A contract cleaning company looks after shopping centres, stations and hospital corridors. It has too few night staff to clean large hard floors by hand. It needs a driverless floor sweeping and scrubbing robot that picks up loose litter, washes the floor and leaves it dry enough to walk on in one pass, in turns as well. The company runs the machines itself and pays for every repair, so worn parts must be quick to change with common tools and easy to buy again.

The robot works indoors among people, in water and detergent, and crosses ramps and door sills between areas. It needs an emergency stop to ISO 13850. It should be a middle-priced machine.

It returns by itself to the company's docks. Their two charging contacts lie on the centre line, 199 and 232 mm above the floor, and their water nozzle at 537 mm. All reach 120 mm out from the dock, over anything up to 180 mm high. The dock gives 20 A in the 24 V class.

The maker builds cleaning machines. It has its own sheet-metal, machining, welding and assembly shops, and regular suppliers of castings, forgings, plastics, rubber, printing, coating and electronics.

| Need | Target or limit |
|---|---|
| Yearly volume | 200 |
| Swept width | at least 750 mm |
| Scrubbed width | at least 375 mm |
| Speed | at least 0.8 m/s |
| Running time at full work | 3 h |
| Power at full work | 810 W |
| Recharging | at most 6 h |
| Clean water | at least 15 L |
| Narrowest doorway | 1,000 mm |
| Length, height | at most 1,100 and 1,000 mm |
| Empty mass | at most 120 kg |
| Ramps, sills | 1 in 12, 10 mm |
| Push on anything met ahead | at most 80 N |

---

**What the floor and the doorway ask**

I take 150 kg as the loaded mass: about 109 kg of robot and 40 kg of water. On a 1 in 12 ramp that needs 150 × 9.81 × 0.083 = 122 N, and about 30 N more for rolling. Speeding up at 0.8 m/s² adds 120 N. Sills call for working tools that lift well clear. The doorway limits everything that sticks out, including parts that swing.

**Sweep, scrub, dry, from front to back**

Two side brushes gather litter inward. Two contra-rotating rollers scrub, lift the litter between them and throw it into a tray behind. A trailing squeegee takes up the water.

Disc brushes are the alternative. One 420 mm disc does not fit in the 267 mm between the castor's swing and the drive wheels. Two 210 mm discs fit, but they push litter aside, so sweeping would need another stage. The rollers take only 164 mm of length.

The squeegee's width comes from turning on the spot. The end jets of the spray bar then run 398 mm from the middle of the axle. A 450 mm blade on the same arc reaches 322 mm and leaves a wet ring. The chosen blade, 834 mm across its tips, reaches 435 mm. It swings 14° each way, and both tips still pass outside the jets, the nearer one at 423 mm. At 18° the raised squeegee would reach about 120 mm behind the water coupling, which is all the room that the dock gives; at 14° it reaches about 114 mm.

**Wheels that leave the middle free**

The space between the wheels belongs to the squeegee's linkage. Swung to one side, it leaves only about 95 mm to a leg of the axle bridge, measured at the axle. Even the 150 W roller motors are 115 mm long without a gearbox, so an inboard geared drive would stand in its way. I put direct-drive hub motors in 200 mm wheels.

Each motor gives 13 N m, or 260 N for the pair. The ramp needs 152 N, and 272 N while speeding up. The driver allows 18 N m a wheel forward, or 360 N. Where the map shows a sill it allows the motors' peak of 30 N m, at 0.2 m/s at most. Spring-applied brakes of 16 N m hold 320 N against the ramp's 122 N.

The C45 axle is 25 mm thick at its flange, with a 9 mm bore for the leads. With 736 N on the wheel, the stress there is 736 × 68.5 / 1,508 = 33 MPa.

**Tools that rest on the floor by their own weight**

Deck and squeegee each hang on four 150 mm links. A self-locking 500 N actuator lifts each of them, so nothing drops when power fails. The deck and its actuator load the rollers with about 12 kg, or 118 N. The squeegee's actuator lifts it 51 mm with about 26 mm of its 30 mm stroke, so 7 kg needs on average 69 × 51 / 26 = 135 N.

An actuator fixed at both ends would press the rollers into every rise of the floor. The upper pin of the deck's actuator therefore runs in 45 mm slots, and the squeegee's rod eye is slotted too.

The roller motors run at 3,000 rpm through 14 and 30 teeth. The rollers turn at 1,400 rpm with 1 N m. The side brushes have 2.7 N m at 110 rpm, and their arms slide down 20 mm as the bristles wear.

**Three hours of power under the mass limit**

The suction fan takes 358 W, the rollers 265, the wheels 70 and everything else 117: 810 W. Three hours need 2,430 Wh. Lead batteries at 35 Wh/kg, used to 70%, would weigh 99 kg. A lithium iron phosphate battery of 25.6 V and 105 Ah weighs 19.5 kg. It stands on the chassis between the two tanks. The robot turns for the dock at 5% charge, which leaves 134 Wh for the way; at 10% it would work for only 2.99 h.

**A nose that gives way**

The whole base cover slides back 18 mm on sleeves, so no separate bumper strip is needed. Its two springs push with 31 N at rest and about 53 N at the end. Two switches act after 2 mm.

The lidar slows the robot to 0.2 m/s near obstacles, and the front camera and sonars do so for whatever its beam misses. With 400 N of braking, 150 kg then stops in 7.5 mm. That leaves 8.5 mm, or 42 ms, for the electronics to react. Down a ramp only 400 − 122 = 278 N is left: it stops in 10.8 mm, which leaves 26 ms. The reaction time has to be measured.

**Making two hundred a year**

- **Chassis, rails, axle bridge and brackets:** laser-cut and bent S235, welded and powder-coated. Changes need no tooling.
- **Deck and squeegee beam:** stainless steel 304, because they stand in detergent.
- **Shell, cap and base cover:** vacuum-formed ABS, trimmed by router. Injection tools for panels this large do not pay at 200 a year. The shell's four panels are bonded over backing strips.
- **Waist fascias and belt guards:** small enough to be injection moulded.
- **Tanks:** rotomoulded HDPE with 5 mm walls. Four tunnels tie the recovery tank's sides together against the fan's 15 kPa.
- **Hubs, axles and bearing housings:** turned.
- **Camera pockets, louvres and seam blocks:** printed.

Motors, actuators, brushes, bearings, castor, battery, pump and sensors are bought from stock ranges.

**Cables, air and water**

Electronics sit in a sheet aluminium box behind the front shell, with the looms leaving downward. Its fan moves 8 L/s, so 50 W warms the air by 50 / (1.2 × 1,005 × 0.008) = 5 K. Wheel leads run through the hollow axles. Deck and squeegee have slack loops. The drain hose leaves through the recovery tank's floor. It lies about level when stowed, and falls once it is pulled out.

**Assembly and repair**

The welded chassis takes the hub motors, side-brush drives, deck and squeegee linkage. Base cover, waist, battery, front hoop with the box, tanks and rear hoop follow. The shell comes down in one piece, then the cap, squeegee beam and side brushes.

Two screws free an idler plate, and with the deck lowered its roller slides out sideways. Two star knobs release the squeegee beam. A 3 mm key frees its blades (11 and 7 screws) and each side brush (three); the time for this has to be taken. The tray pulls out by hand with the deck partly lowered.

**Check against the brief**

| Target | Verdict |
|---|---|
| 200 a year | Met by the processes chosen; the moulds are not costed |
| Swept width 750 mm | Met: about 854 mm |
| Scrubbed width 375 mm | Met: 421 mm |
| Speed 0.8 m/s | Met by rating: 1 m/s |
| 3 h | To be tested: 2,688 × 0.95 / 810 = 3.15 h, a reserve of 5% that ageing will use up; how soon, and whether the battery must be larger, has to be worked out |
| 810 W | To be tested: the loads add up to exactly that |
| Recharging 6 h | 99.8 Ah / 20 A = 5.0 h, or 5.5 h while the electronics draw 2 A; the slow end of the charge is to be tested |
| Clean water 15 L | Met: about 18 L |
| Doorway 1,000 mm | Met: 873 mm straight, 905 mm with the squeegee swung |
| Length, height | Met: 959 mm at worst, 893 mm |
| Mass 120 kg | To be weighed: the budget was 95 kg, the tally is about 109 kg |
| Ramp 1 in 12 | Met by torque; tipping, estimated at 16°, to be tested |
| Sill 10 mm | To be tested: 30 N m a wheel lifts 1,376 N of the full robot's 1,472 N; the castor must carry the rest, and the tyres must grip |
| Push 80 N | Missed for things wholly below 126 mm, overhanging above 274 mm or met only by the squeegee's ends, which miss the sliding cover; to be tested between: about 53 N from the springs |
| Dock | To be tested: contacts and coupling are at the given heights, and the raised tail is 167 mm high. Centred, it reaches 104 mm behind the coupling; fully swung, about 114 mm, which leaves 6 mm. The contacts stand 8 mm further back than the coupling, so the dock's must spring in by at least as much: the company has yet to say if they do |
| Emergency stop | Two-channel relay chosen; to be assessed |
| Dry floor | Blade covers the wet track; drying to be tested |
| Water and detergent | Not shown: the sealing of actuators, wheel brakes, roller and side-brush motors must be agreed with their suppliers |
| Middle price | Not costed; due before release |

The weak spots are these:

- From rest, 18 N m lifts a drive wheel over a 10 mm sill only if it carries less than 18 / 0.0436 = 413 N, and a full robot is likely to put more on it. A run-up doesn't help between door jambs: the lift takes 15 J, and at 0.2 m/s the robot has 3 J. The peak of 30 N m lifts 2 × 30 / 0.0436 = 1,376 N of the full robot's 1,472 N. The castor must carry the other 96 N and stay down, and the tyres need a grip of 43.6 / 90 = 0.48 on a wet sill. Both have to be tested. The 75 mm castor needs a push of 25.5 / 27.5 = 0.93 of its load, which has to be worked out.
- At the pump's full 1 L/min, a tank lasts 18 minutes. Long runs need sparing doses or visits to the dock. Three hours on one tank allow 0.1 L/min; whether that washes is to be tested.
- The tray holds only about 1 L.
- The bumper feels blows from the front only, between 126 and 274 mm above the floor, and the guide rollers stand out 82 mm past it on each side. Lower, higher and wider things are left to the sensors, which must see them in time: stopping from 1 m/s takes 75 / 400 = 0.19 m, or 0.27 m down a ramp. What they miss is pushed with up to 360 N, and at a sill with up to 2 × 30 / 0.1 = 600 N. A depth camera watches behind.
- If the full robot tips back onto its raised squeegee, that actuator must hold an estimated 1.5 kN, three times its rating. This is missed for now, and its supplier has to say what it holds.
- The side brushes do not lift, so their bristles drag over sills. They are reset by hand after each 3 mm of wear.

The model that follows doesn't have these two remedies yet, and both must be worked out and fitted before release:

1. Pressure-sensitive edges below the sliding cover, and pads up the front above it that leave lidar, camera and sonars free, all stopping the drive as the cover's switches do. The squeegee's ends need a switch that does the same. How low the edges may hang over sills, litter and side brushes, and how far edges, pads and squeegee must give, has to be worked out.
2. A fixed stop that takes the tipped robot's load before the squeegee's actuator does. A stop within the swinging linkage would spare only the actuator: 1,500 × 26 / 51 = 765 N on the blades, 0.32 m behind the swing pin, would still bend that pin with 245 N m. That is about 320 MPa, at which C45 may already yield. So the stop must bear on the chassis at every angle of swing, and its place and strength have to be worked out.

design.py (build123d, millimetres) builds the pieces and their assembly, and ends with product, the parts list, where each made piece names the folder of its shop programs. Its other words: bodies: what moves as one, the first standing still; joins: how the copies of a body hold; joints: a tree, each at 0 in the pose drawn; stops: copies that meet at the end of a range; loops: pins that close a linkage; couples: gears, screws, belts and cables; rolls: how it runs on the floor; springs: their two ends; cables: drawn only; order: each copy with the way it comes from, and how far; show: about six seconds of the product at work; along: threaded on before the wire is fixed; carries: the load of its use; yearly: how many are made in a year; spec: the ratings, loads, sizes and flows of such a product; drives: what moves each axis. Part 1 of 6:

FILE: design.py
import math
from functools import cache

from build123d import *

# The robot drives toward -y; its left is +x.

# ---- Skin ----
NOSE_HALF, BASE_HALF = 350, (325, 311)  # the flanks draw in toward the rear
BASE_FRONT, BASE_REAR, BASE_CROWN = -376, 379, 17
SKIRT_Z, NOSE_Z, BASE_TOP = 126, 195, 274
NOSE_TOP_Y, NOSE_R, BASE_REAR_R = -282, (72, 88), (60, 40)
CREST_R, BASE_INNER_R = 5, 2.4  # outside on base cover and cap, and inside the base cover
NOSE_SLOPE, NOSE_EASE = 1.33, 10  # run for each millimetre of rise, and how softly it begins
FLARE_Y = -110  # where the nose starts to widen
BASE_DRAFT = 1
BASE_WALL = 3
STEP_Z, STEP_Y = 176, (228, 254)  # the rear is cut up over the squeegee
SLIT_X, SLIT_TOP, SLIT_W = 228, 171, 3.4  # two seams in the nose
CONTACT_Z, CONTACT_SLOT = (199, 232), (66, 14)
BAY_HALF, BAY_Y, BAY_R = 262, (-189, 322), 12  # opening in the base cover
LIDAR_Y, LIDAR_NOTCH = -242, 52
BUMP, SLEEVE_D, SLEEVE_PLAY = 18, 8, 0.3
BASE_SHEET, SLEEVE_H = 4.8, 5  # the sleeves stand higher than the sheet that the cover is formed from, so no part of its top is gripped
# Two close slots on the centre line guide it, each in a tongue. The others are wide, since at the flanks the ABS grows 0.022 mm a kelvin against the steel
CENTRE_SCREWS, WIDE_SLOT, TONGUE_HALF, TONGUE_END = [(0, -166), (0, 333)], 12, 12, 6
SPRING_X, SPRING_Y, SPRING_D, SPRING_WIRE, SPRING_COILS, SPRING_FREE, SPRING_FITTED = 274, 138, 16, 1.2, 9, 75, 50
SEAT, SEAT_HOLES = (20, 30, 20), (8, 22)  # a spring's seat; its screws lie so far behind its face
SPIGOT_Z = (SEAT[2] + SLEEVE_H - BASE_WALL) / 2  # the fixed seat lies upside down, which brings both spigots into line
SEAT_SCREWS = [(s * SPRING_X, SPRING_Y + SPRING_FITTED + back) for s in (1, -1) for back in SEAT_HOLES]

SHELL_Z, SHELL_HALF, SHELL_WALL = 313, 313, 3.6
SHELL_FRONT, SHELL_REAR, SHELL_CROWN = -276, 371, 17
SIDE_LEAN, SIDE_TOE, FRONT_LEAN, REAR_LEAN = 3.9, 1.9, 8.7, 0.6
FRONT_BULGE, FRONT_R, REAR_R = 6, 86, (56, 28)
BROW_Y, BROW_Z, BROW_SLOPE = -202, 798, 4.7  # the shell's top edge, which climbs toward the rear
SEAM_GAP = 0.15  # bonded over a backing strip, filled and painted over
SONAR_D, SONAR_X, SONAR_Z = 24, (176, 216), 385
HOOD_OPENING, HOOD_Z = (100, 40), 765
LOUVRE_Z, LOUVRE_SLOT = (438, 470), (70, 10)
COUPLING_Z, COUPLING_D = 537, 20
# On the flank: along it from y = 0, and up from the shell's foot.
RECESS = [(-80, 48), (272, 48), (272, 421), (168, 472), (-12, 455)]
DOOR = [(-67, 57), (257, 57), (253, 380), (151, 430), (-3, 430)]
RECESS_DEEP, DOOR_T, DOOR_GAP, LEDGE, LEDGE_R = 10, 4, 0.8, 12, 8
DOOR_SLOT, DOOR_SLOT_AT = (92, 14), (91, 257)
STRIP_ENDS, STRIP_W = ((-150, 50), (-80, 448)), 11
SIDE_SONARS = [(-117, 47), (-110, 86), (306, 49), (306, 88)]
POCKET, POCKET_AT, POCKET_TURN = (92, 30), (211, 427), -26

CAP_TOP, CAP_HALF, CAP_FRONT, CAP_REAR, CAP_WALL = 873, (260, 247), -144, 358, 3.4
CAP_FOOT, CAP_GAP = 1, 2.2  # above the brow: where the cap is widest, and where it is trimmed for its seal
REAR_RIM_DROP = 0.5  # the rear shell's rim rises inward, and is trimmed lower to squeeze the seal evenly
PANEL, PANEL_Y, PANEL_R, PANEL_T, PANEL_BREAK = (404, 290), 105, 16, 2.66, 0.2
PANEL_LEDGE, PANEL_SEAL, PANEL_FOAM, CAP_FOAM = 20, 1, 1.5, 3  # foam tape under the panel is squeezed by a third, and under the cap by about a quarter
PANEL_SCREWS = [(s * 191, PANEL_Y + y) for s in (1, -1) for y in (-128, 128)]  # countersunk flush
PANEL_HOLE, PANEL_SINK = 3.4, 6.8  # ISO 10642 M3
BUTTON_BAY, BUTTON_BAY_AT, OPENING_R = (40, 104), (-177, 172), 8  # the cap's ledge is cut back round the buttons' nuts
WAIST_SCREWS = [(s * x, y) for s in (1, -1) for x, y in ((283, -152), (276, 90), (272, 250), (70, 333))]
WALL_SCREWS = [(x, CENTRE_SCREWS[0][1]) for x in (-230, -110, 0, 110, 230)]
DUCT_CABLE = (263, -235)


def tan(degrees):
    return math.tan(math.radians(degrees))


def sin(degrees):
    return math.sin(math.radians(degrees))


def cos(degrees):
    return math.cos(math.radians(degrees))


def rounds(d, spots, mode=Mode.SUBTRACT):
    """Round holes in the sketch that is open."""
    with Locations(*spots):
        Circle(d / 2, mode=mode)


def corner(a, tip, b, full=0.5523):
    """A quarter round from a to b inside the corner at tip."""
    return Edge.make_bezier(a, a + (tip - a) * full, b + (tip - b) * full, b)


def outline(front, flank, rear, crown, rear_r):
    """Closes the edges of a left half, from the front face's end to the flank's end, with a crowned rear and their mirror image."""
    start, end = front[0].position_at(0), flank[-1].position_at(1)
    way = flank[-1].tangent_at(1)
    at = lambda x, y: Vector(x, y, end.Z + (y - end.Y) * way.Z / way.Y)
    foot = at(end.X - rear_r[0], rear - crown)
    fall = 2 * crown / foot.X
    tip = end + way * ((foot.Y - end.Y - rear_r[0] * fall) / (way.Y + way.X * fall))
    left = [*front, *flank, corner(end, tip, foot)]
    return Wire([Edge.make_line(Vector(-start.X, start.Y, start.Z), start), *left, Edge.make_bezier(foot, at(0, rear + crown), at(-foot.X, foot.Y)), *(e.mirror(Plane.YZ) for e in reversed(left))])


def body_plan(halves, front, rear, crown, front_r, rear_r, height, draft=False):
    """A level or sloping outline of shell or cap; corner radii are (across, along), and height(y) gives z."""
    at = lambda x, y: Vector(x, y, height(y))
    a, b = at(halves[0], front + front_r[1]), at(halves[1], rear - crown - rear_r[1])
    tip = at(a.X - 2 if draft else a.X + (a.X - b.X) * front_r[1] / (b.Y - a.Y), front)
    return outline([corner(at(a.X - front_r[0], front), tip, a)], [Edge.make_line(a, b)], rear, crown, rear_r)


def crest(radius, inside):
    """Rise and tuck of the rows that round a top edge."""
    return [(radius * sin(a), radius * (1 - cos(a)) * (1 if inside else 0.8)) for a in (0, 25, 50, 75, 90)]


@cache
def base_body(wall=0.0, foot=SKIRT_Z):
    def row(z, tuck=0):
        high = max(z - NOSE_Z, 0)
        share, steep = NOSE_SLOPE * (math.hypot(high, NOSE_EASE) - NOSE_EASE) / (NOSE_TOP_Y - BASE_FRONT), NOSE_SLOPE * high / math.hypot(high, NOSE_EASE)
        lean = (z - SKIRT_Z) * tan(BASE_DRAFT) + wall + tuck
        front = BASE_FRONT + share * (NOSE_TOP_Y - BASE_FRONT) + wall * math.hypot(1, steep) + (min(z, NOSE_Z) - SKIRT_Z) * tan(BASE_DRAFT) + 0.3 * tuck
        nose = NOSE_HALF - share * (NOSE_HALF - BASE_HALF[0] + 3) - lean - wall * 0.05 * steep
        r = NOSE_R[0] + share * (NOSE_R[1] - NOSE_R[0]) - wall * (1 - 0.3 * steep) - tuck
        a, b = Vector(nose, front + r, z), Vector(BASE_HALF[0] - lean, FLARE_Y, z)
        c = Vector(BASE_HALF[1] - lean, BASE_REAR - BASE_CROWN - BASE_REAR_R[1] - 0.2 * (wall + tuck), z)
        third = (b.Y - a.Y) / 3
        flare = Edge.make_bezier(a, a + Vector(0, third, 0), b - (c - b).normalized() * third, b)
        return outline([corner(Vector(nose - r, front, z), Vector(nose, front, z), a)], [flare, Edge.make_line(b, c)], BASE_REAR - lean, BASE_CROWN, (BASE_REAR_R[0] - 0.8 * (wall + tuck), 0))

    radius = BASE_INNER_R if wall else CREST_R
    brim = BASE_TOP - wall - radius
    skirt = Solid.make_loft([row(foot), row(NOSE_Z)], ruled=True)
    slope = Solid.make_loft([row(NOSE_Z + (brim - NOSE_Z) * k / 20) for k in range(21)])
    return skirt.fuse(slope, Solid.make_loft([row(brim + rise, tuck) for rise, tuck in crest(radius, wall)]))


FRONT_SEAM_Y, REAR_SEAM_Y = SHELL_FRONT + FRONT_R, SHELL_REAR - SHELL_CROWN - REAR_R[1]


def flank_x(y, z):
    return SHELL_HALF - (y - FRONT_SEAM_Y) * tan(SIDE_TOE) - (z - SHELL_Z) * tan(SIDE_LEAN)


def front_y(z):
    rise = z - SHELL_Z
    return SHELL_FRONT + rise * tan(FRONT_LEAN) - FRONT_BULGE * (1 - (rise / 240 - 1) ** 2)


def seam_ys(z):
    return FRONT_SEAM_Y + (z - SHELL_Z) * tan(FRONT_LEAN), REAR_SEAM_Y - (z - SHELL_Z) * tan(REAR_LEAN)


def brow(y):
    return BROW_Z + (y - BROW_Y) * tan(BROW_SLOPE)


@cache
def shell_body(wall=0.0):
    def row(z):
        seams = seam_ys(z)
        front, rear = front_y(z) + wall / cos(FRONT_LEAN), SHELL_REAR - (z - SHELL_Z) * tan(REAR_LEAN) - wall
        return body_plan([flank_x(y, z) - wall for y in seams], front, rear, SHELL_CROWN, (FRONT_R - wall, seams[0] - front), (REAR_R[0] - wall, REAR_R[1] - wall), lambda y: z, True)

    return Solid.make_loft([row(SHELL_Z + rise) for rise in (-40, 265, 570)])


@cache
def cap_body(wall=0.0):
    def row(share, rise=0, tuck=0):
        mix = lambda a, b, bow=0: a + (b - a) * (share + bow * 4 * share * (1 - share))
        low = [flank_x(y, brow(y)) - 0.5 for y in (BROW_Y + FRONT_R, REAR_SEAM_Y)]
        halves = [mix(a, b) - wall * k - 0.85 * tuck - rise * lean for a, b, k, lean in zip(low, CAP_HALF, (1.03, 1.12), (0.2, 0.3))]
        front, rear = mix(BROW_Y - 2, CAP_FRONT, 0.1) + wall * mix(1.56, 1.12) + 0.45 * tuck + 0.5 * rise, mix(SHELL_REAR - 6, CAP_REAR) - wall * mix(1.02, 1.08) - 0.85 * tuck - 0.2 * rise
        return body_plan(halves, front, rear, SHELL_CROWN, [mix(FRONT_R, r) - mix(1.2, 0.95) * wall - tuck for r in (70, 66)], [r - 0.88 * wall - 0.8 * tuck for r in REAR_R], lambda y: mix(brow(y) + CAP_FOOT, CAP_TOP - CREST_R) + rise)

    side = Solid.make_loft([row(share) for share in (-0.3, 0.4, 1)]).split(BROW.offset(-5 if wall else CAP_GAP), Keep.TOP)
    return side.fuse(Solid.make_loft([row(1, rise, tuck) for rise, tuck in crest(CREST_R - wall, wall)]))


BROW = Plane((0, BROW_Y, BROW_Z), (1, 0, 0), (0, -sin(BROW_SLOPE), cos(BROW_SLOPE)))
FRONT_SEAM = Plane((0, FRONT_SEAM_Y, SHELL_Z), (1, 0, 0), (0, -cos(FRONT_LEAN), sin(FRONT_LEAN)))
REAR_SEAM = Plane((0, REAR_SEAM_Y, SHELL_Z), (-1, 0, 0), (0, cos(REAR_LEAN), sin(REAR_LEAN)))
FLANK = Plane((flank_x(0, SHELL_Z), 0, SHELL_Z), (-sin(SIDE_TOE), cos(SIDE_TOE), 0), (1, tan(SIDE_TOE), tan(SIDE_LEAN)))
RIGHT_FLANK = Plane((-FLANK.origin.X, 0, SHELL_Z), (-sin(SIDE_TOE), -cos(SIDE_TOE), 0), (-1, tan(SIDE_TOE), tan(SIDE_LEAN)))


def inset(points, by):
    """The anticlockwise polygon moved inward, by one amount or by one for each side."""
    out, by = [], by if isinstance(by, list) else [by] * len(points)
    for k, (a, b, c) in enumerate(zip([points[-1], *points], points, [*points[1:], points[0]])):
        m, n = (Vector(p[1] - q[1], q[0] - p[0]).normalized() for p, q in ((a, b), (b, c)))
        cross = m.X * n.Y - m.Y * n.X
        out.append((b[0] + (by[k - 1] * n.Y - by[k] * m.Y) / cross, b[1] + (by[k] * m.X - by[k - 1] * n.X) / cross))
    return out


def flank_corners():
    """The side shell's corners, on the flank."""
    top = [next(z for z in (BROW_Z + k / 10 for k in range(600)) if z >= brow(seam_ys(z)[i])) for i in (0, 1)]
    spots = [(seam_ys(z)[i], z) for i, z in ((0, SHELL_Z), (1, SHELL_Z), (1, top[1]), (0, top[0]))]
    return [tuple(FLANK.to_local_coords(Vector(flank_x(y, z), y, z)))[:2] for y, z in spots]


@cache
def door_recess(wall=0.0):
    """The hollow that the door lies in, seen from outside; with wall, the same on the shell's inside."""
    ring = lambda points, w: Wire.make_polygon([(u, v, w) for u, v in points])
    floor = inset(DOOR, -DOOR_GAP)
    runs = [ring(RECESS, 0).distance_to(((a[0] + b[0]) / 2, (a[1] + b[1]) / 2, 0)) for a, b in zip(floor, [*floor[1:], floor[0]])]
    grow = [-wall * math.tan(math.atan2(RECESS_DEEP, run) / 2) for run in runs]
    return Solid.make_loft([ring(inset(RECESS, grow), 1), ring(inset(RECESS, grow), -wall), ring(inset(floor, grow), -RECESS_DEEP - wall)], ruled=True)


POCKET_PLACE = Location((*POCKET_AT, 0), POCKET_TURN)


def bay_outline():
    front, rear = CENTRE_SCREWS[0][1] + SLEEVE_D / 2 + TONGUE_END, CENTRE_SCREWS[1][1] - BUMP - SLEEVE_D / 2 - TONGUE_END
    with BuildSketch() as bay:
        rounded_outline(both([(TONGUE_HALF, front, 6), (TONGUE_HALF, BAY_Y[0], 8), (BAY_HALF, BAY_Y[0]), (BAY_HALF, BAY_Y[1]), (TONGUE_HALF, BAY_Y[1], 8), (TONGUE_HALF, rear, 6)]), BAY_R)
    return bay.sketch


def make_base_cover():
    bay = bay_outline()
    with BuildPart() as cover:
        add(base_body())
        add(base_body(BASE_WALL, SKIRT_Z - 10), mode=Mode.SUBTRACT)
        with BuildSketch(Plane.YZ):
            Polygon((STEP_Y[0] - STEP_Y[1] + STEP_Y[0], 2 * SKIRT_Z - STEP_Z), (BASE_REAR + 10, 2 * SKIRT_Z - STEP_Z), (BASE_REAR + 10, STEP_Z), (STEP_Y[1], STEP_Z), align=None)
        extrude(amount=NOSE_HALF, both=True, mode=Mode.SUBTRACT)
        with BuildSketch(Plane.XY.offset(BASE_TOP + 1)):
            add(bay)
            with Locations((0, LIDAR_Y - BUMP / 2)):
                RectangleRounded(LIDAR_NOTCH, LIDAR_NOTCH + BUMP, 5)
            with Locations(*((x, y - BUMP / 2) for x, y in WAIST_SCREWS + SEAT_SCREWS)):
                RectangleRounded(WIDE_SLOT, BUMP + SLEEVE_D, SLEEVE_D / 2)
            with Locations(*((x, y - BUMP / 2) for x, y in CENTRE_SCREWS)):
                SlotOverall(BUMP + SLEEVE_D, SLEEVE_D + 2 * SLEEVE_PLAY, rotation=90)
            with Locations((DUCT_CABLE[0], DUCT_CABLE[1] - BUMP / 2)):
                SlotCenterToCenter(BUMP, 10, rotation=90)
        extrude(amount=-8, mode=Mode.SUBTRACT)
        with BuildSketch(Plane.XZ.offset(-BASE_FRONT + 1)):
            with Locations((SLIT_X, SKIRT_Z), (-SLIT_X, SKIRT_Z)):
                SlotOverall(2 * (SLIT_TOP - SKIRT_Z), SLIT_W, rotation=90)
        extrude(amount=-8, mode=Mode.SUBTRACT)
        with BuildSketch(Plane.XZ.offset(-BASE_REAR - 1)):
            with Locations(*((0, z) for z in CONTACT_Z)):
                RectangleRounded(*CONTACT_SLOT, 4)
        extrude(amount=10, mode=Mode.SUBTRACT)
    return cover.part


@cache
def trim_line(front):
    """Foot and brow of the front or rear shell as the router sees them, square to the seam: (across, up) from the middle outward."""
    seam, edges = FRONT_SEAM if front else REAR_SEAM, []
    for level in (Plane.XY.offset(SHELL_Z), BROW):
        rim = [seam.to_local_coords(p) for e in (shell_body() & Face.make_rect(2000, 2000, level)).edges() for p in e.positions([k / 60 for k in range(61)])]
        rim = sorted((p for p in rim if p.X > 0 and p.Z > (26 if front else 8)), key=lambda p: p.X)
        drop = Vector(0, REAR_RIM_DROP if level is BROW and not front else 0)
        spots = [min(rim, key=lambda p: abs(p.X - rim[-1].X + back)) - drop for back in (130, 78, 50, 28, 12, 0)]
        (x0, y0, _), (x1, y1, _) = spots[-2:]
        edges.append([(round(p.X), round(p.Y, 1)) for p in spots] + [(round(x1) + 30, round(y1 + (y1 - y0) * 30 / (x1 - x0), 1))])
    return edges


def shell_end(front):
    """The part of the shell that lies beyond a seam, standing on that seam."""
    seam = FRONT_SEAM if front else REAR_SEAM
    foot, head = ([(-x, y) for x, y in reversed(half)] + half for half in trim_line(front))
    wall = shell_body().split(seam.offset(SEAM_GAP), Keep.TOP) - shell_body(SHELL_WALL)
    return seam.to_local_coords(wall) & Solid.extrude(Face(Wire.make_polygon(foot + head[::-1])), (0, 0, 120))


def on_front(x, z):
    """A plane on the front shell's face, looking out."""
    return Plane((x, front_y(z), z), (1, 0, 0), (0, -cos(FRONT_LEAN), sin(FRONT_LEAN)))


def on_rear(z):
    return Plane((0, SHELL_REAR - (z - SHELL_Z) * tan(REAR_LEAN), z), REAR_SEAM.x_dir, REAR_SEAM.z_dir)


FRONT_SONARS = [on_front(s * x, SONAR_Z) for s in (1, -1) for x in SONAR_X]


def over(seam, plane):
    return tuple(seam.to_local_coords(plane.origin))[:2]


def make_front_shell():
    with BuildPart() as shell:
        add(shell_end(True))
        with BuildSketch():
            rounds(SONAR_D, [over(FRONT_SEAM, seat) for seat in FRONT_SONARS], Mode.ADD)
            with Locations(over(FRONT_SEAM, on_front(0, HOOD_Z))):
                RectangleRounded(*HOOD_OPENING, 5)
        extrude(amount=2 * FRONT_R, mode=Mode.SUBTRACT)
    return shell.part


def make_rear_shell():
    with BuildPart() as shell:
        add(shell_end(False))
        with BuildSketch():
            with Locations(*(over(REAR_SEAM, on_rear(z)) for z in LOUVRE_Z)):
                RectangleRounded(*LOUVRE_SLOT, 4)
            rounds(COUPLING_D, [over(REAR_SEAM, on_rear(COUPLING_Z))], Mode.ADD)
        extrude(amount=FRONT_R, mode=Mode.SUBTRACT)
    return shell.part


@cache
def make_left_shell():
    with BuildPart() as shell:
        with BuildSketch():
            Polygon(*flank_corners(), align=None)
        extrude(amount=-SHELL_WALL)
        add(door_recess(SHELL_WALL).split(Plane.XY.offset(-SHELL_WALL), Keep.BOTTOM))
        add(door_recess(), mode=Mode.SUBTRACT)
        with BuildSketch():
            Polygon(*inset(DOOR, LEDGE), align=None)
            fillet(vertices(), LEDGE_R)
            with Locations(*SIDE_SONARS):
                Circle(SONAR_D / 2)
            SlotArc(Edge.make_line(*STRIP_ENDS), STRIP_W)
            with Locations(POCKET_PLACE):
                RectangleRounded(*POCKET, 4)
        extrude(amount=-20, mode=Mode.SUBTRACT)
    return shell.part


def make_right_shell():
    return mirror(make_left_shell(), Plane.YZ)


def panel_recess(wall=0.0):
    """The shallow seat of the top panel."""
    with BuildPart() as seat:
        for grow, z in ((0.5 + wall * 0.2, CAP_TOP - PANEL_T - PANEL_SEAL - wall), (9 + wall * 0.2, CAP_TOP + 0.4 - wall)):  # the seat's edge slopes
            with BuildSketch(Plane((0, PANEL_Y, z))):
                RectangleRounded(PANEL[0] + 2 * grow, PANEL[1] + 2 * grow, PANEL_R + grow)
        loft(ruled=True)
    return seat.part


def cap_opening():
    """Under the top panel, about its middle."""
    with BuildSketch() as opening:
        RectangleRounded(PANEL[0] - 2 * PANEL_LEDGE, PANEL[1] - 2 * PANEL_LEDGE, OPENING_R)
        with Locations((BUTTON_BAY_AT[0], BUTTON_BAY_AT[1] - PANEL_Y)):
            RectangleRounded(*BUTTON_BAY, OPENING_R)
    return opening.sketch


@cache
def make_cap():
    opening = cap_opening()
    with BuildPart() as cap:
        add(BROW.to_local_coords(cap_body() - panel_recess()))
        add(BROW.to_local_coords(cap_body(CAP_WALL) - panel_recess(CAP_WALL)), mode=Mode.SUBTRACT)
        with BuildSketch(Plane(BROW.to_local_coords(Vector(0, PANEL_Y, CAP_TOP)))):
            add(opening)
        extrude(amount=25, both=True, mode=Mode.SUBTRACT)
        with Locations(*(BROW.location.inverse() * Pos(x, y, CAP_TOP) for x, y in PANEL_SCREWS)):
            Cylinder(2.5, 20, mode=Mode.SUBTRACT)
    return cap.part


def make_cap_seal():
    with BuildPart() as seal:
        extrude(make_cap().faces().sort_by(Axis.Z)[0], CAP_FOAM)
    return seal.part


def make_panel_seal():
    opening = cap_opening()
    with BuildPart() as seal:
        with BuildSketch():
            with Locations((0, PANEL_Y)):
                RectangleRounded(PANEL[0] - 2, PANEL[1] - 2, PANEL_R - 1)
                add(opening, mode=Mode.SUBTRACT)
            rounds(5, PANEL_SCREWS)
        extrude(amount=PANEL_FOAM)
    return seal.part


# ---- Stock sheet, and helpers for bent and turned pieces ----
T12, T15, T19, T30, T48, T64, T79 = 1.21, 1.52, 1.9, 3.04, 4.76, 6.35, 7.94
UP = (Align.CENTER, Align.CENTER, Align.MIN)
DOWN = (Align.CENTER, Align.CENTER, Align.MAX)


def ring_of(pcd, count, start=0):
    return [(pcd / 2 * cos(start + 360 * k / count), pcd / 2 * sin(start + 360 * k / count)) for k in range(count)]


def grid(x, y, at=(0, 0)):
    return [(at[0] + a * x / 2, at[1] + b * y / 2) for a in (1, -1) for b in (1, -1)]


def both(half):
    """An outline from its +x half."""
    return [*half, *((-x, *rest) for x, *rest in reversed(half))]


def rounded_outline(points, radius):
    """Adds a polygon with rounded corners to the sketch that is open; a point's third number is its own radius."""
    with BuildSketch() as shape:
        Polygon(*(p[:2] for p in points), align=None)
        for p in points:
            if r := (p[2] if len(p) > 2 else radius):
                fillet(shape.vertices().sort_by_distance((*p[:2], 0))[0], r)
    face = shape.sketch.face()
    add(face if face.normal_at().Z > 0 else -face)


def bent(points, t, radius):
    """The section of a bent strip: points run along its middle, radius is inside each bend (or one for each)."""
    p = [Vector(*q) for q in points]
    radii = radius if isinstance(radius, list) else [radius] * len(p)
    ways = [(b - a).normalized() for a, b in zip(p, p[1:])]
    left = lambda w: Vector(-w.Y, w.X)
    edges, ends = [], []
    for off in (t / 2, -t / 2):
        start = at = p[0] + left(ways[0]) * off
        for tip, a, b, r in zip(p[1:], ways, ways[1:], radii):
            turn, back = math.copysign(1, a.cross(b).Z), (r + t / 2) * tan(a.get_angle(b) / 2)
            centre = tip - a * back + left(a) * turn * (r + t / 2)
            arc = [centre - left(w) * turn * (r + t / 2 - turn * off) for w in (a, (a + b).normalized(), b)]
            edges += [Edge.make_line(at, arc[0]), Edge.make_three_point_arc(*arc)]
            at = arc[2]
        ends.append((start, p[-1] + left(ways[-1]) * off))
        edges.append(Edge.make_line(at, ends[-1][1]))
    face = Face(Wire(edges + [Edge.make_line(a, b) for a, b in zip(*ends)]))
    return face if face.normal_at().Z > 0 else -face


def flange(plane, points, t, radius, width):
    """Adds a bent strip to the part that is open: its section lies in the plane, its width to both sides of it."""
    add(Solid.extrude(plane.offset(-width / 2) * bent(points, t, radius), plane.z_dir * width))


def broken(profile, by=0.5):
    """A turned section (radius, z), anticlockwise, with its outside corners chamfered."""
    out = []
    for a, b, c in zip([profile[-1], *profile], profile, [*profile[1:], profile[0]]):
        u, v = Vector(b[0] - a[0], b[1] - a[1]).normalized(), Vector(c[0] - b[0], c[1] - b[1]).normalized()
        out += [(b[0] - u.X * by, b[1] - u.Y * by), (b[0] + v.X * by, b[1] + v.Y * by)] if b[0] and u.cross(v).Z > 0.99 else [b]
    return out


def turn(profile, mode=Mode.ADD):
    """Revolves a section (radius, z) about z in the part that is open."""
    revolve(Face(Wire.make_polygon([(r, 0, z) for r, z in profile])), Axis.Z, mode=mode)


def bore(d, depth, spots, z, way=-1, point=True):
    """Drilled holes along z in the part that is open, with the drill's point if they are blind."""
    with Locations(*(Location((x, y, z), (0 if way > 0 else 180, 0, 0)) for x, y in spots)):
        Cylinder(d / 2, depth, align=UP, mode=Mode.SUBTRACT)
        if point:
            with Locations((0, 0, depth)):
                Cone(d / 2, 0, 0.3 * d, align=UP, mode=Mode.SUBTRACT)


TAP_DRILL = {3: 2.5, 4: 3.3, 5: 4.2, 6: 5, 8: 6.8}
CLINCH = {3: (4.2, 6.3, 1.5), 4: (5.4, 7.9, 2), 5: (6.4, 8.7, 2), 6: (8.7, 11, 4)}  # self-clinching nuts: hole, body and its height
PITCH = {3: 0.5, 4: 0.7, 5: 0.8, 6: 1, 8: 1.25, 12: 1, 18: 1, 20: 1.5, 22: 1.5, 32: 1.5, 140: 4}


def tapped(d, depth, spots, z, way=-1):
    """Blind tapped holes: the drill goes three pitches deeper than the thread."""
    bore(TAP_DRILL[d], depth + 3 * PITCH[d], spots, z, way)
    bore(d, depth, spots, z, way, False)


# ---- Chassis: a welded frame under the base cover
CHASSIS_TOP = BASE_TOP - BASE_WALL
UNDER = CHASSIS_TOP - T30
CHASSIS_HALF, CHASSIS_Y, CHASSIS_LIP = 296, (-254, 349), 36
CHEEK_GAP = 80  # between the cheeks that carry links and actuators
AXLE_Y, WHEEL_R = 195, 100
AXLE_Z = WHEEL_R
BRIDGE_HALF, BRIDGE_Y = 172, (100, 260)
AXLE_PCD, BRAKE_PCD = 37, 112
CASTOR_Y = -241  # as far back as the deck allows, where the skirt hides its plate and race
CASTOR_H, CASTOR_D, CASTOR_W, CASTOR_TRAIL = 108, 75, 35, 30
CASTOR_PLATE, CASTOR_HOLES, CASTOR_T, FORK_W = (85, 100), (60, 80), 2.5, 45  # EN 12532 plate
CASTOR_TOP = CASTOR_H + T79
LIDAR_Z, LIDAR_HOLES = 238, [(20, 0), (-20, 0)]
SWING_Y, SWING, SWING_TAIL = 140, 14, 263  # the buffers meet at 14 degrees, so that the raised squeegee clears the dock however it hangs, and the cheeks' tails meet the rails at 20, short of the wheels
RAIL_X, RAIL_DEEP, RAIL_CABLE, BUSHING_HOLE = 84, 40, (-136, 250), 16
# A gusset at the front and a cross member at the rear tie each castor cheek to its rail, and take a blow at the wheel as a couple
CHEEK_Y, GUSSET_LOW, CROSS_NOTCH = (CHASSIS_Y[0] + 2 * T30, -160), 190, (56, 248)
BUFFER_R, BUFFER_H = 10, 15
BUFFER_AT = SWING_Y + ((RAIL_X - BUFFER_H + BUFFER_R) * cos(SWING) - CHEEK_GAP / 2 - T48 - BUFFER_R) / sin(SWING), 241
HOOP_X, HOOP_Y, HOOP_TOP, HOOP_TUBE, HOOP_WALL, HOOP_R, FOOT_HOLES = 220, (-112, 296), 776.8, 20, 1.5, 60, 56
TOWER_HOLES = [(66, 20), (66, -20)]
TIE_RODS = [(s * 68, y) for s in (1, -1) for y in (28, 312)]
HOSE_HOLE, HOSE_GROMMET = (-150, 294), 48
GROMMETS, GROMMET_HOLE = [(125, -143), (-125, -143), (108, 291), (152, 294)], 32
SWITCH_X, SWITCH_Z, SWITCH_D = 54, 250, 12  # the bumper's two switches, in the rear lip
EXHAUST, EXHAUST_D = (0, -98), 36
OUTLET_X, OUTLET_Y = 200, 60  # each tank's outlet is in its floor, and its elbow hangs through a window
WINDOWS = [((0, 68), (130, 56)), ((0, 225), (130, 110))] + [((s * OUTLET_X, y), size) for s in (1, -1) for y, size in ((OUTLET_Y + 8, (50, 76)), (-34, (70, 76)))]  # under the battery's mat and the tanks


def under_chassis(x, y):
    """A place on the chassis's underside; its z points down, and its y to the rear."""
    return Plane((x, y, UNDER), (-1, 0, 0), (0, 0, -1)).location


# On studs behind the wheels, where a hand reaches them under the cover's step
CLIP, CLIP_STUD, CLIP_T, CUFF_R = under_chassis(-220, 318), [(26, 0)], 1.5, 15  # the drain hose's cuff
STRAINER, STRAINER_HOLES, STRAINER_BARB = under_chassis(195, 322), [(26, 12), (-26, 12)], (46, 34)
SOUNDER, SOUNDER_SIZE, SOUNDER_PITCH = under_chassis(0, 302), (34, 34, 18), 46
SOUNDER_HOLES = [(s * SOUNDER_PITCH / 2, 0) for s in (1, -1)]
CHASSIS_STUDS = [tuple((at * Pos(*spot)).position)[:2] for at, spots in ((CLIP, CLIP_STUD), (STRAINER, STRAINER_HOLES), (SOUNDER, SOUNDER_HOLES)) for spot in spots]

# ---- Lift links, the same for deck and squeegee
LINK, LINK_R, LINK_RISE, PIVOT_HOLE = 150, 11, 50, 6.1
DECK_LIFT, DECK_ROOT = 75, (-222, 166)
SQUEEGEE_LIFT, SQUEEGEE_ROOT = 48, (190, 113)


def link_end(root, lift):
    return root[0] + math.sqrt(LINK**2 - (lift / 2) ** 2), root[1] + lift / 2


def pivots(low):
    return [low, (low[0], low[1] + LINK_RISE)]


DECK_END, SQUEEGEE_END = link_end(DECK_ROOT, DECK_LIFT), link_end(SQUEEGEE_ROOT, SQUEEGEE_LIFT)
DECK_Y = -18
# Deck and squeegee float on the floor by their own weight: 12 kg on the rollers, 7 kg on blades and support wheels.
# The deck's actuator is pinned to the deck, and hangs by its upper pin in a slot in each tower. The squeegee hangs in a slotted rod eye.
# Each actuator runs from one end switch to the other. Shut, it holds its load raised; run out, it leaves the deck 24 mm to rise and 21 to sink, and the squeegee 15 and 10.
DECK_SHUT, DECK_STROKE, DECK_FLOAT = 205, 100, 45
PIN_D, FLOAT_PLAY = 10, 0.4
SQUEEGEE_SHUT, SQUEEGEE_STROKE, SQUEEGEE_FLOAT = 155, 30, 12
DECK_PARK = 60  # the deck is let down so far before the robot switches off: the bristles hang free, and the tray clears the skirt
BLADE_FLEX = 3
DECK_PIN_Z, SQUEEGEE_CASE_Z, SQUEEGEE_PIN_Z = 208, 228, SQUEEGEE_END[1] + LINK_RISE / 2
DECK_EYES = (DECK_Y, DECK_PIN_Z + DECK_SHUT), (DECK_Y, DECK_PIN_Z)  # the actuator's case and rod
SQUEEGEE_EYES = (SQUEEGEE_END[0] - math.sqrt((SQUEEGEE_SHUT + SQUEEGEE_FLOAT) ** 2 - (SQUEEGEE_CASE_Z - SQUEEGEE_PIN_Z) ** 2), SQUEEGEE_CASE_Z), (SQUEEGEE_END[0], SQUEEGEE_PIN_Z)


def squeegee_stroke(drop):
    y = SQUEEGEE_ROOT[0] + math.sqrt(LINK**2 - (drop - SQUEEGEE_LIFT / 2) ** 2)
    return round(math.dist(SQUEEGEE_EYES[0], (y, SQUEEGEE_EYES[1][1] - drop)) - math.dist(*SQUEEGEE_EYES), 1)


CHASSIS_THREADS = {4: WAIST_SCREWS + WALL_SCREWS + SEAT_SCREWS + CENTRE_SCREWS[1:], 6: [(s * HOOP_X + k * FOOT_HOLES / 2, y) for s in (1, -1) for k in (1, -1) for y in HOOP_Y] + [(s * x, DECK_Y + y) for s in (1, -1) for x, y in TOWER_HOLES]}

# ---- Side brushes ----
BRUSH_X, BRUSH_Y, BRUSH_FACE = 290, -326, 132  # high and forward in the nose's corners, so that both rims meet the wheels' floor
BRUSH_TILT, BRUSH_BEARING = {"left": 7, "right": 5}, {"left": 45, "right": -35}  # each leans toward its bearing from straight ahead
BRUSH_R = {"left": 134, "right": 157}
BRUSH_WEB, BRUSH_ARM_W = 120, 46
# Each arm slides down its hanger in two slots, and is set again after 3 mm of wear. Its brush then always lets go of litter inside the rollers' ends
BRUSH_SCREWS, BRUSH_TAKE_UP = (42, 78), 20
BRUSH_HUB_Z, BRUSH_HUB_R, BRUSH_PCD = -42, 34, 44
GEARBOX_W, GEARBOX_H, GEARBOX_OFFSET, GEARBOX_HOLES = 44, 28, 44, grid(36, 28, (-32, 0))  # the motor stands so far behind its output shaft, clear of the nose's slope
BRUSH_ARMS = [Location((s * BRUSH_X, BRUSH_Y, BRUSH_FACE), (0, 0, bearing - 90)) for s, bearing in zip((1, -1), BRUSH_BEARING.values())]
BRUSH_AXES = [arm * Rot(0, tilt, 0) for arm, tilt in zip(BRUSH_ARMS, BRUSH_TILT.values())]


def make_chassis():
    front, rear, reach = *CHASSIS_Y, 2 * T30
    side, low = CHASSIS_HALF - reach, CHASSIS_TOP - CHASSIS_LIP
    with BuildPart() as chassis:
        with BuildSketch(Plane.XY.offset(UNDER)):
            Polygon(*both([(28, LIDAR_Y + 30), (28, front + reach), (244, front + reach), (256, -236), (256, -216), (side, -204), (side, 296), (236, rear - reach)]), align=None)
            with Locations((0, DECK_Y)):
                RectangleRounded(50, 56, 10, mode=Mode.SUBTRACT)
            rounds(17, [(0, SWING_Y)])
            rounds(HOSE_GROMMET, [HOSE_HOLE])
            rounds(TANK_FOOT_D + 0.4, [(s * x, y) for s in (1, -1) for x, y in TANK_FEET])
            rounds(GROMMET_HOLE, GROMMETS)
            rounds(EXHAUST_D, [EXHAUST])
            for at, size in WINDOWS:
                with Locations(at):
                    RectangleRounded(*size, 15, mode=Mode.SUBTRACT)
            for d, spots in CHASSIS_THREADS.items():
                rounds(CLINCH[d][0], spots)
            rounds(6, TIE_RODS)
            rounds(4, CHASSIS_STUDS)
        extrude(amount=T30, dir=(0, 0, 1))
        lip = lambda edge, s: [(edge - s * (reach + 1), CHASSIS_TOP - T30 / 2), (edge - s * T30 / 2, CHASSIS_TOP - T30 / 2), (edge - s * T30 / 2, low)]
        for s in (1, -1):
            flange(Plane.XZ.offset(-46), lip(s * CHASSIS_HALF, s), T30, T30, 490)
            flange(Plane.YZ.offset(s * 111), lip(front, -1), T30, T30, 110)
        flange(Plane.YZ, lip(rear, 1), T30, T30, 460)
        with Locations(*(Location((s * SWITCH_X, rear, SWITCH_Z), (90, 0, 0)) for s in (1, -1))):
            Cylinder(SWITCH_D / 2 + 0.15, 8, mode=Mode.SUBTRACT)
    return chassis.part


@cache
def make_rail():
    """One of two that carry the castor's load back to the axle bridge."""
    front, low, web = CHASSIS_Y[0] + T30, UNDER - RAIL_DEEP, UNDER - T64
    with BuildPart() as rail:
        with BuildSketch():
            rounded_outline([(front, low, 6), (BRIDGE_Y[1], low, 15), (BRIDGE_Y[1], web), (BRIDGE_Y[0] - 0.5, web), (BRIDGE_Y[0] - 0.5, UNDER), (front + 5, UNDER), (front, UNDER - 5)], 0)
            rounds(BUSHING_HOLE, [RAIL_CABLE])
            rounds(6.6, [BUFFER_AT])
        extrude(amount=T48)
    return rail.part


def make_axle_bridge():
    leg, web = BRIDGE_HALF - T64 / 2, UNDER - T64 / 2
    with BuildPart() as bridge:
        flange(Plane.XZ.offset(-sum(BRIDGE_Y) / 2), [(-leg, 0), (-leg, web), (leg, web), (leg, 0)], T64, 8, BRIDGE_Y[1] - BRIDGE_Y[0])
        with BuildSketch(Plane.YZ):
            rounded_outline([(BRIDGE_Y[0], UNDER + 1, 0), (BRIDGE_Y[0], 215), (AXLE_Y - 60, 150), (AXLE_Y - 60, AXLE_Z - 60, 45), (BRIDGE_Y[1], AXLE_Z - 60, 45), (BRIDGE_Y[1], UNDER + 1, 0)], 30)
            with Locations((AXLE_Y, AXLE_Z)):
                rounds(20.3, [(0, 0)])
                rounds(6.6, ring_of(AXLE_PCD, 4, 45))
                rounds(6.6, ring_of(BRAKE_PCD, 4, 45))
                rounds(9, [(0, 40)])
        extrude(amount=BRIDGE_HALF, both=True, mode=Mode.INTERSECT)
        with BuildSketch(Plane.XY.offset(UNDER)):
            rounds(8.4, [(0, SWING_Y)], Mode.ADD)
        extrude(amount=-T64, mode=Mode.SUBTRACT)
    return bridge.part


def make_castor_cheek():
    foot, front = CASTOR_TOP, CASTOR_Y - 42
    with BuildPart() as cheek:
        with BuildSketch():
            rounded_outline([(front, foot, 0), (CASTOR_Y + 42, foot, 0), (-207, 152), (-207, 196), (CHEEK_Y[1], UNDER - RAIL_DEEP, 0), (CHEEK_Y[1], UNDER, 0), (CHEEK_Y[0], UNDER, 0), (front, 224)], 10)
            rounds(PIVOT_HOLE, pivots(DECK_ROOT))
            with Locations((front + 28, 176)):
                SlotOverall(80, 26, rotation=90, mode=Mode.SUBTRACT)
        extrude(amount=T48)
    return cheek.part


@cache
def make_castor_gusset():
    cheek = CHEEK_GAP / 2 + T48
    with BuildPart() as gusset:
        with BuildSketch():
            rounded_outline([(cheek, GUSSET_LOW), (cheek + 6, GUSSET_LOW), (RAIL_X, UNDER - RAIL_DEEP + 6), (RAIL_X, UNDER), (cheek, UNDER)], 0)
        extrude(amount=T48)
    return gusset.part


def make_cross_member():
    """The upper links of the deck rise into its two notches."""
    cheek, (notch, top), low = CHEEK_GAP / 2 + T48, CROSS_NOTCH, UNDER - RAIL_DEEP
    with BuildPart() as member:
        with BuildSketch():
            rounded_outline(both([(cheek, low), (cheek, top, 4), (notch, top, 5), (notch + 14, low), (RAIL_X, low), (RAIL_X, UNDER)]), 0)
        extrude(amount=T79)
    return member.part


def make_castor_foot():
    with BuildPart() as foot:
        with BuildSketch():
            with Locations((0, CASTOR_Y)):
                RectangleRounded(CASTOR_PLATE[0] + 3, CASTOR_PLATE[1] + 4, 8)
            rounds(8, grid(*CASTOR_HOLES, (0, CASTOR_Y)))
            rounds(44, [(0, CASTOR_Y)])
        extrude(amount=T79)
    return foot.part


def make_lidar_shelf():
    with BuildPart() as shelf:
        with BuildSketch():
            Rectangle(CHEEK_GAP, 50)
            rounds(3.4, LIDAR_HOLES)
        extrude(amount=-T30)
    return shelf.part


@cache
def make_brush_hanger():
    top, web = UNDER - BRUSH_FACE - T48 / 2, -BRUSH_WEB - T48
    with BuildPart() as hanger:
        flange(Plane.XZ, [(web - 38, top), (web, top), (web, BRUSH_SCREWS[0] - 16)], T48, 5, BRUSH_ARM_W)
        with BuildSketch(Plane.YZ.offset(web)):
            rounds(CLINCH[6][0], [(0, z) for z in BRUSH_SCREWS], Mode.ADD)
        extrude(amount=T48, both=True, mode=Mode.SUBTRACT)
    return hanger.part


def brush_arm(tilt):
    top, drop = BRUSH_SCREWS[1] + BRUSH_TAKE_UP + 12, T48 / 2 / cos(tilt)
    foot = Plane(Rot(0, tilt, 0))
    with BuildPart() as arm:
        flange(Plane.XZ, [(-BRUSH_WEB, top), (-BRUSH_WEB, BRUSH_WEB * tan(tilt) - drop), (30, -30 * tan(tilt) - drop)], T48, 5, BRUSH_ARM_W)
        with BuildSketch(Plane.YZ.offset(-BRUSH_WEB)):
            with Locations(*((0, z + BRUSH_TAKE_UP / 2) for z in BRUSH_SCREWS)):
                SlotCenterToCenter(BRUSH_TAKE_UP, 6.6, rotation=90)
        extrude(amount=T48, both=True, mode=Mode.SUBTRACT)
        with BuildSketch(foot):
            with Locations((20, 0)):
                Rectangle(40, 60)
            rounds(BRUSH_ARM_W + 0.2, [(0, 0)])
            rounds(22.4, [(0, 0)], Mode.ADD)
            rounds(4.5, GEARBOX_HOLES, Mode.ADD)
        extrude(amount=10, both=True, mode=Mode.SUBTRACT)
    return arm.part


def make_left_brush_arm():
    return brush_arm(BRUSH_TILT["left"])


def make_right_brush_arm():
    return brush_arm(BRUSH_TILT["right"])


RIM_THREAD, BRUSH_SHAFT, BRUSH_BOSS_R = (4, 9), 10, 11
BRUSH_HUB = broken([(0, BRUSH_HUB_Z), (BRUSH_HUB_R, BRUSH_HUB_Z), (BRUSH_HUB_R, -26), (BRUSH_BOSS_R, -26), (BRUSH_BOSS_R, -16), (0, -16)], 1)
BRUSH_BORE, BRUSH_SET_Z = 20, -21
HUB_HOLE, HUB_HOLE_DEEP = 4, 4
HUB_HOLES = [Plane((x, y, BRUSH_HUB_Z + 8), (0, 0, 1), (x, y, 0)) for x, y in ring_of(2 * BRUSH_HUB_R, 10, 18)]


@cache
def make_brush_hub():
    with BuildPart() as hub:
        turn(BRUSH_HUB)
        bore(BRUSH_SHAFT + 0.02, BRUSH_BORE, [(0, 0)], BRUSH_HUB[-1][1])
        tapped(*RIM_THREAD, ring_of(BRUSH_PCD, 3), BRUSH_HUB_Z, 1)
        with Locations(Location((0, 0, BRUSH_SET_Z), (0, 90, 0))):
            Cylinder(2, 12, align=UP, mode=Mode.SUBTRACT)
        with Locations(*(at.location for at in HUB_HOLES)):
            bore(HUB_HOLE, HUB_HOLE_DEEP, [(0, 0)], 0)
    return hub.part


# ---- Hub motor: z runs outward along the axle from the bridge's leg
WHEEL_AXES = [Plane((s * BRIDGE_HALF, AXLE_Y, AXLE_Z), (0, s, 0), (s, 0, 0)).location for s in (1, -1)]
RIM_R, RIM_BORE_R, RIM_Z, RIM_PCD = 82, 70, (50, 107), 152
TYRE_Z = (46, 111)
BEARING_Z = (50, 91)  # two 6204
DRIVE_PIN_PCD, DRIVE_PIN_DEEP, COVER_T = 66, 8.5, 5
KEY_Z, KEY_LONG, KEY_FLOOR = 81, 18, 6.5
AXLE_FLANGE, AXLE_ROOM = 10, (16.5, 110.5)
AXLE_BORE, AXLE_BORE_DEEP = 9, 75
LEAD_Z, LEAD_LONG, LEAD_FLOOR = 74, 19, 1.5  # the slot in which the cable's leads turn out of the bore
CLIP_GROOVE = (9.5, 105, 106.3)  # DIN 471 for a 20 mm shaft
AXLE = broken([(0, -6), (10, -6), (10, 0), (25, 0), (25, AXLE_FLANGE), (12.5, AXLE_FLANGE), (12.5, BEARING_Z[0]), (10, BEARING_Z[0]), (10, 109), (0, 109)])
ROTOR_Z, SHOULDER_R = (56, 99), 67  # the magnet ring is bonded against the rim's shoulder on the bench
RIM = broken([(SHOULDER_R, RIM_Z[0]), (RIM_R, RIM_Z[0]), (RIM_R, RIM_Z[1]), (RIM_BORE_R, RIM_Z[1]), (RIM_BORE_R, ROTOR_Z[0]), (SHOULDER_R, ROTOR_Z[0])])
INNER_PILOT_R, PILOT_R, SEAT_R = SHOULDER_R - 0.03, RIM_BORE_R - 0.03, 23.49  # the seat is 47 N7
INNER_COVER = broken([(19, 40), (44, 40), (52, 45), (RIM_R, 45), (RIM_R, RIM_Z[0]), (INNER_PILOT_R, RIM_Z[0]), (INNER_PILOT_R, 52), (29, 52), (29, 64), (SEAT_R, 64), (SEAT_R, 50), (16.5, 50), (16.5, 47), (19, 47)])
OUTER_COVER = broken([(0, AXLE_ROOM[1]), AXLE_ROOM, (AXLE_ROOM[0], 105), (SEAT_R, 105), (SEAT_R, 91), (29, 91), (29, 105), (PILOT_R, 105), (PILOT_R, RIM_Z[1]), (RIM_R, RIM_Z[1]), (RIM_R, 112), (64, 112), (56, 115), (0, 115)])

@cache
def make_axle():
    with BuildPart() as axle:
        turn(AXLE)
        turn([(CLIP_GROOVE[0], CLIP_GROOVE[1]), (11, CLIP_GROOVE[1]), (11, CLIP_GROOVE[2]), (CLIP_GROOVE[0], CLIP_GROOVE[2])], Mode.SUBTRACT)
        bore(AXLE_BORE, AXLE_BORE_DEEP, [(0, 0)], AXLE[0][1], 1)
        bore(6, AXLE_FLANGE, ring_of(AXLE_PCD, 4, 45), AXLE_FLANGE, point=False)
        with BuildSketch(Plane((LEAD_FLOOR, 0, LEAD_Z), (0, 0, 1), (-1, 0, 0))):
            SlotOverall(LEAD_LONG, AXLE_BORE + 0.5)
        extrude(amount=15, mode=Mode.SUBTRACT)
        with BuildSketch(Plane((KEY_FLOOR, 0, KEY_Z), (0, 0, 1), (1, 0, 0))):  # seat of a DIN 6885 key 6 x 6
            SlotOverall(KEY_LONG, 6)
        extrude(amount=5, mode=Mode.SUBTRACT)
    return axle.part


@cache
def make_rim():
    with BuildPart() as rim:
        turn(RIM)
        tapped(*RIM_THREAD, ring_of(RIM_PCD, 6), RIM_Z[0], 1)
        tapped(*RIM_THREAD, ring_of(RIM_PCD, 6), RIM_Z[1])
    return rim.part


@cache
def make_inner_cover():
    with BuildPart() as cover:
        turn(INNER_COVER)
        bore(4.5, COVER_T, ring_of(RIM_PCD, 6), RIM_Z[0], point=False)
        bore(5.98, DRIVE_PIN_DEEP, ring_of(DRIVE_PIN_PCD, 3), 40, 1)
    return cover.part


@cache
def make_outer_cover():
    with BuildPart() as cover:
        turn(OUTER_COVER)
        bore(4.5, COVER_T, ring_of(RIM_PCD, 6), RIM_Z[1], 1, False)
    return cover.part


@cache
def make_tyre():
    with BuildPart() as tyre:
        with BuildSketch(Plane.XZ):
            rounded_outline([(RIM_R + 0.05, TYRE_Z[0], 1), (WHEEL_R, TYRE_Z[0], 9), (WHEEL_R, TYRE_Z[1], 9), (RIM_R + 0.05, TYRE_Z[1], 1)], 0)
        revolve(axis=Axis.Z)
    return tyre.part


# ---- Links and actuator mounts
@cache
def make_link():
    with BuildPart() as link:
        with BuildSketch():
            SlotCenterPoint((LINK / 2, 0), (0, 0), 2 * LINK_R)
            rounds(10, [(0, 0), (LINK, 0)])
        extrude(amount=T79)
    return link.part


PIN_THREAD = (5, 11)
ACTUATOR_PIN = broken([(0, 0), (PIN_D / 2, 0), (PIN_D / 2, CHEEK_GAP), (0, CHEEK_GAP)])
FLOAT_PIN_LONG = 91  # it stands a little out of both towers, so that its washers run free
FLOAT_PIN = broken([(0, 0), (PIN_D / 2, 0), (PIN_D / 2, FLOAT_PIN_LONG), (0, FLOAT_PIN_LONG)])


def tapped_pin(section):
    with BuildPart() as pin:
        turn(section)
        tapped(*PIN_THREAD, [(0, 0)], 0, 1)
        tapped(*PIN_THREAD, [(0, 0)], section[-1][1])
    return pin.part


@cache
def make_actuator_pin():
    return tapped_pin(ACTUATOR_PIN)


def make_float_pin():
    return tapped_pin(FLOAT_PIN)


@cache
def make_tower():
    x, eye = CHEEK_GAP / 2 + FLOAT_PLAY + T48 / 2, DECK_EYES[0][1] - CHASSIS_TOP
    with BuildPart() as tower:
        flange(Plane.XZ, [(x, eye + DECK_FLOAT + 20), (x, T48 / 2), (78, T48 / 2)], T48, 5, 64)
        with BuildSketch(Plane.YZ):
            rounded_outline(both([(32, 0), (32, 40), (15, eye), (15, eye + DECK_FLOAT + 15, 10)]), 0)
            with Locations((0, eye + DECK_FLOAT / 2)):
                SlotOverall(DECK_FLOAT + PIN_D, PIN_D + FLOAT_PLAY, rotation=90, mode=Mode.SUBTRACT)
            with Locations((0, 75)):
                SlotOverall(90, 20, rotation=90, mode=Mode.SUBTRACT)
        extrude(amount=80, mode=Mode.INTERSECT)
        bore(6.6, T48, TOWER_HOLES, T48, point=False)
    return tower.part


# ---- Roller deck, drawn raised
ROLLER_R, ROLLER_GAP, DECK_HALF = 40, 84, 216
ROLLER_Z = ROLLER_R + DECK_LIFT
DECK_MID = -59
ROLLER_YS = (DECK_MID - ROLLER_GAP / 2, DECK_MID + ROLLER_GAP / 2)
TEETH, BELT_TEETH, BELT_PITCH, BELT_CENTRES = (30, 14), 66, 5, 109.26  # an endless HTD 5M belt
MOTOR_Z, MOTOR_PCD = ROLLER_Z + math.sqrt(BELT_CENTRES**2 - (ROLLER_GAP / 2) ** 2), 50
HOOD_TOP, HOOD_FRONT, HOOD_REAR, DECK_LOW = 178, -158, 87, 86
BAFFLE_Z = 161  # the hood lies close over the front roller, and turns the litter back over the rear one
HOUSING_PCD, GUARD_POSTS, GUARD_DEEP, GUARD_WALL, GUARD_R = 44, (44, 73), 32, 2, (29.5, 35)
BELT_TAKE_UP = 2  # each way, in the motor's slots
IDLER_SCREWS = [(-5, 94), (58, 189)]  # toward the idle end of the deck, and up
TRAY_Y, TRAY_Z, TRAY_LIP, TRAY_GRIP, TRAY_MAGNET = (28, 83), (96, 158), 146, 180, (55, 170)  # behind the rollers; it holds 1.1 L
NOSE_LONG, NOSE_TAPER, NOSE_WEB = 16, 5, 4
TRAY_END = DECK_HALF - 2 - NOSE_LONG
NOSE_SCREWS = [(sum(TRAY_Y) / 2 + s * 13, 127) for s in (1, -1)]
BAR_AT, BAR_D, BAR_WALL, BAR_BEND, BAR_RISE = (-149, 128), 8, 1.5, 20, 24  # it wets the floor just ahead of the front roller
BAR_OUT, JET_D, JETS = 26, 1, [40 * k for k in range(-5, 6)]
BAR_END, BAR_THREAD = -232, (6, 10)  # its far end stands out of the right side plate, and a screw plug there lets it be flushed and rodded
BELT_LEAN = math.degrees(math.asin(ROLLER_GAP / 2 / BELT_CENTRES))
OUTSIDE = DECK_HALF + T30
# A drive's frame: on the side plate's outside, z outward along the roller, x toward its motor.
DRIVES = [Plane((s * OUTSIDE, y, ROLLER_Z), (0, s * sin(BELT_LEAN), cos(BELT_LEAN)), (s, 0, 0)).location for s, y in zip((1, -1), ROLLER_YS)]
HOUSINGS = [Plane((s * x, y, ROLLER_Z), (0, 0, 1), (s * x, 0, 0)).location for s, y in zip((1, -1), ROLLER_YS) for x in (OUTSIDE, -OUTSIDE - T30)]
IDLERS = [Plane((s * OUTSIDE, DECK_MID, 0), (0, s, 0), (s, 0, 0)).location for s in (-1, 1)]
HOUSING_R = 13.995  # 28 K7, for a 6001
HOUSING = broken([(HOUSING_R, -6), (17.9, -6), (17.9, 0), (26.5, 0), (26.5, 5), (10, 5), (10, 2), (HOUSING_R, 2)], 0.4)
SHAFT_HEX, SHAFT_SHOULDERS, IDLE_R = 14, (7 - OUTSIDE - T30, OUTSIDE - 6), 5.99  # the idle journal slides in its bearing
SHAFT_ENDS = (-OUTSIDE - T30 - 3, OUTSIDE + 28)
PULLEY_SET_Z, SET_SEAT_R, SET_SEAT_D = 10, 3.5, 4.1  # the pulley's set screw goes 2.5 into a flat-bottomed pocket, and drives and locates as a pin
SHAFT = broken([(0, SHAFT_ENDS[0]), (IDLE_R, SHAFT_ENDS[0]), (IDLE_R, SHAFT_SHOULDERS[0]), (6, SHAFT_SHOULDERS[1]), (6, SHAFT_ENDS[1]), (0, SHAFT_ENDS[1])])


def make_deck_hood():
    top = HOOD_TOP - T19 / 2
    with BuildPart() as hood:
        flange(Plane.YZ, [(HOOD_FRONT, 126), (HOOD_FRONT, BAFFLE_Z - 16), (HOOD_FRONT + 16, BAFFLE_Z), (-94, BAFFLE_Z), (-72, top), (HOOD_REAR - 17, top), (HOOD_REAR, top - 17), (HOOD_REAR, 114)], T19, 2.5, 2 * DECK_HALF)
    return hood.part


def make_spray_bar():
    with BuildPart() as bar:
        with BuildLine(Plane.XZ):
            FilletPolyline((BAR_END, 0), (OUTSIDE + BAR_OUT, 0), (OUTSIDE + BAR_OUT, BAR_BEND + BAR_RISE), radius=BAR_BEND)
        with BuildSketch(Plane.YZ.offset(BAR_END)):
            Circle(BAR_D / 2)
            Circle(BAR_D / 2 - BAR_WALL, mode=Mode.SUBTRACT)
        sweep()
        bore(JET_D, BAR_D, [(x, 0) for x in JETS], 0, point=False)
        with Locations(Plane.YZ.location):
            bore(*BAR_THREAD, [(0, 0)], BAR_END, 1, False)
    return bar.part
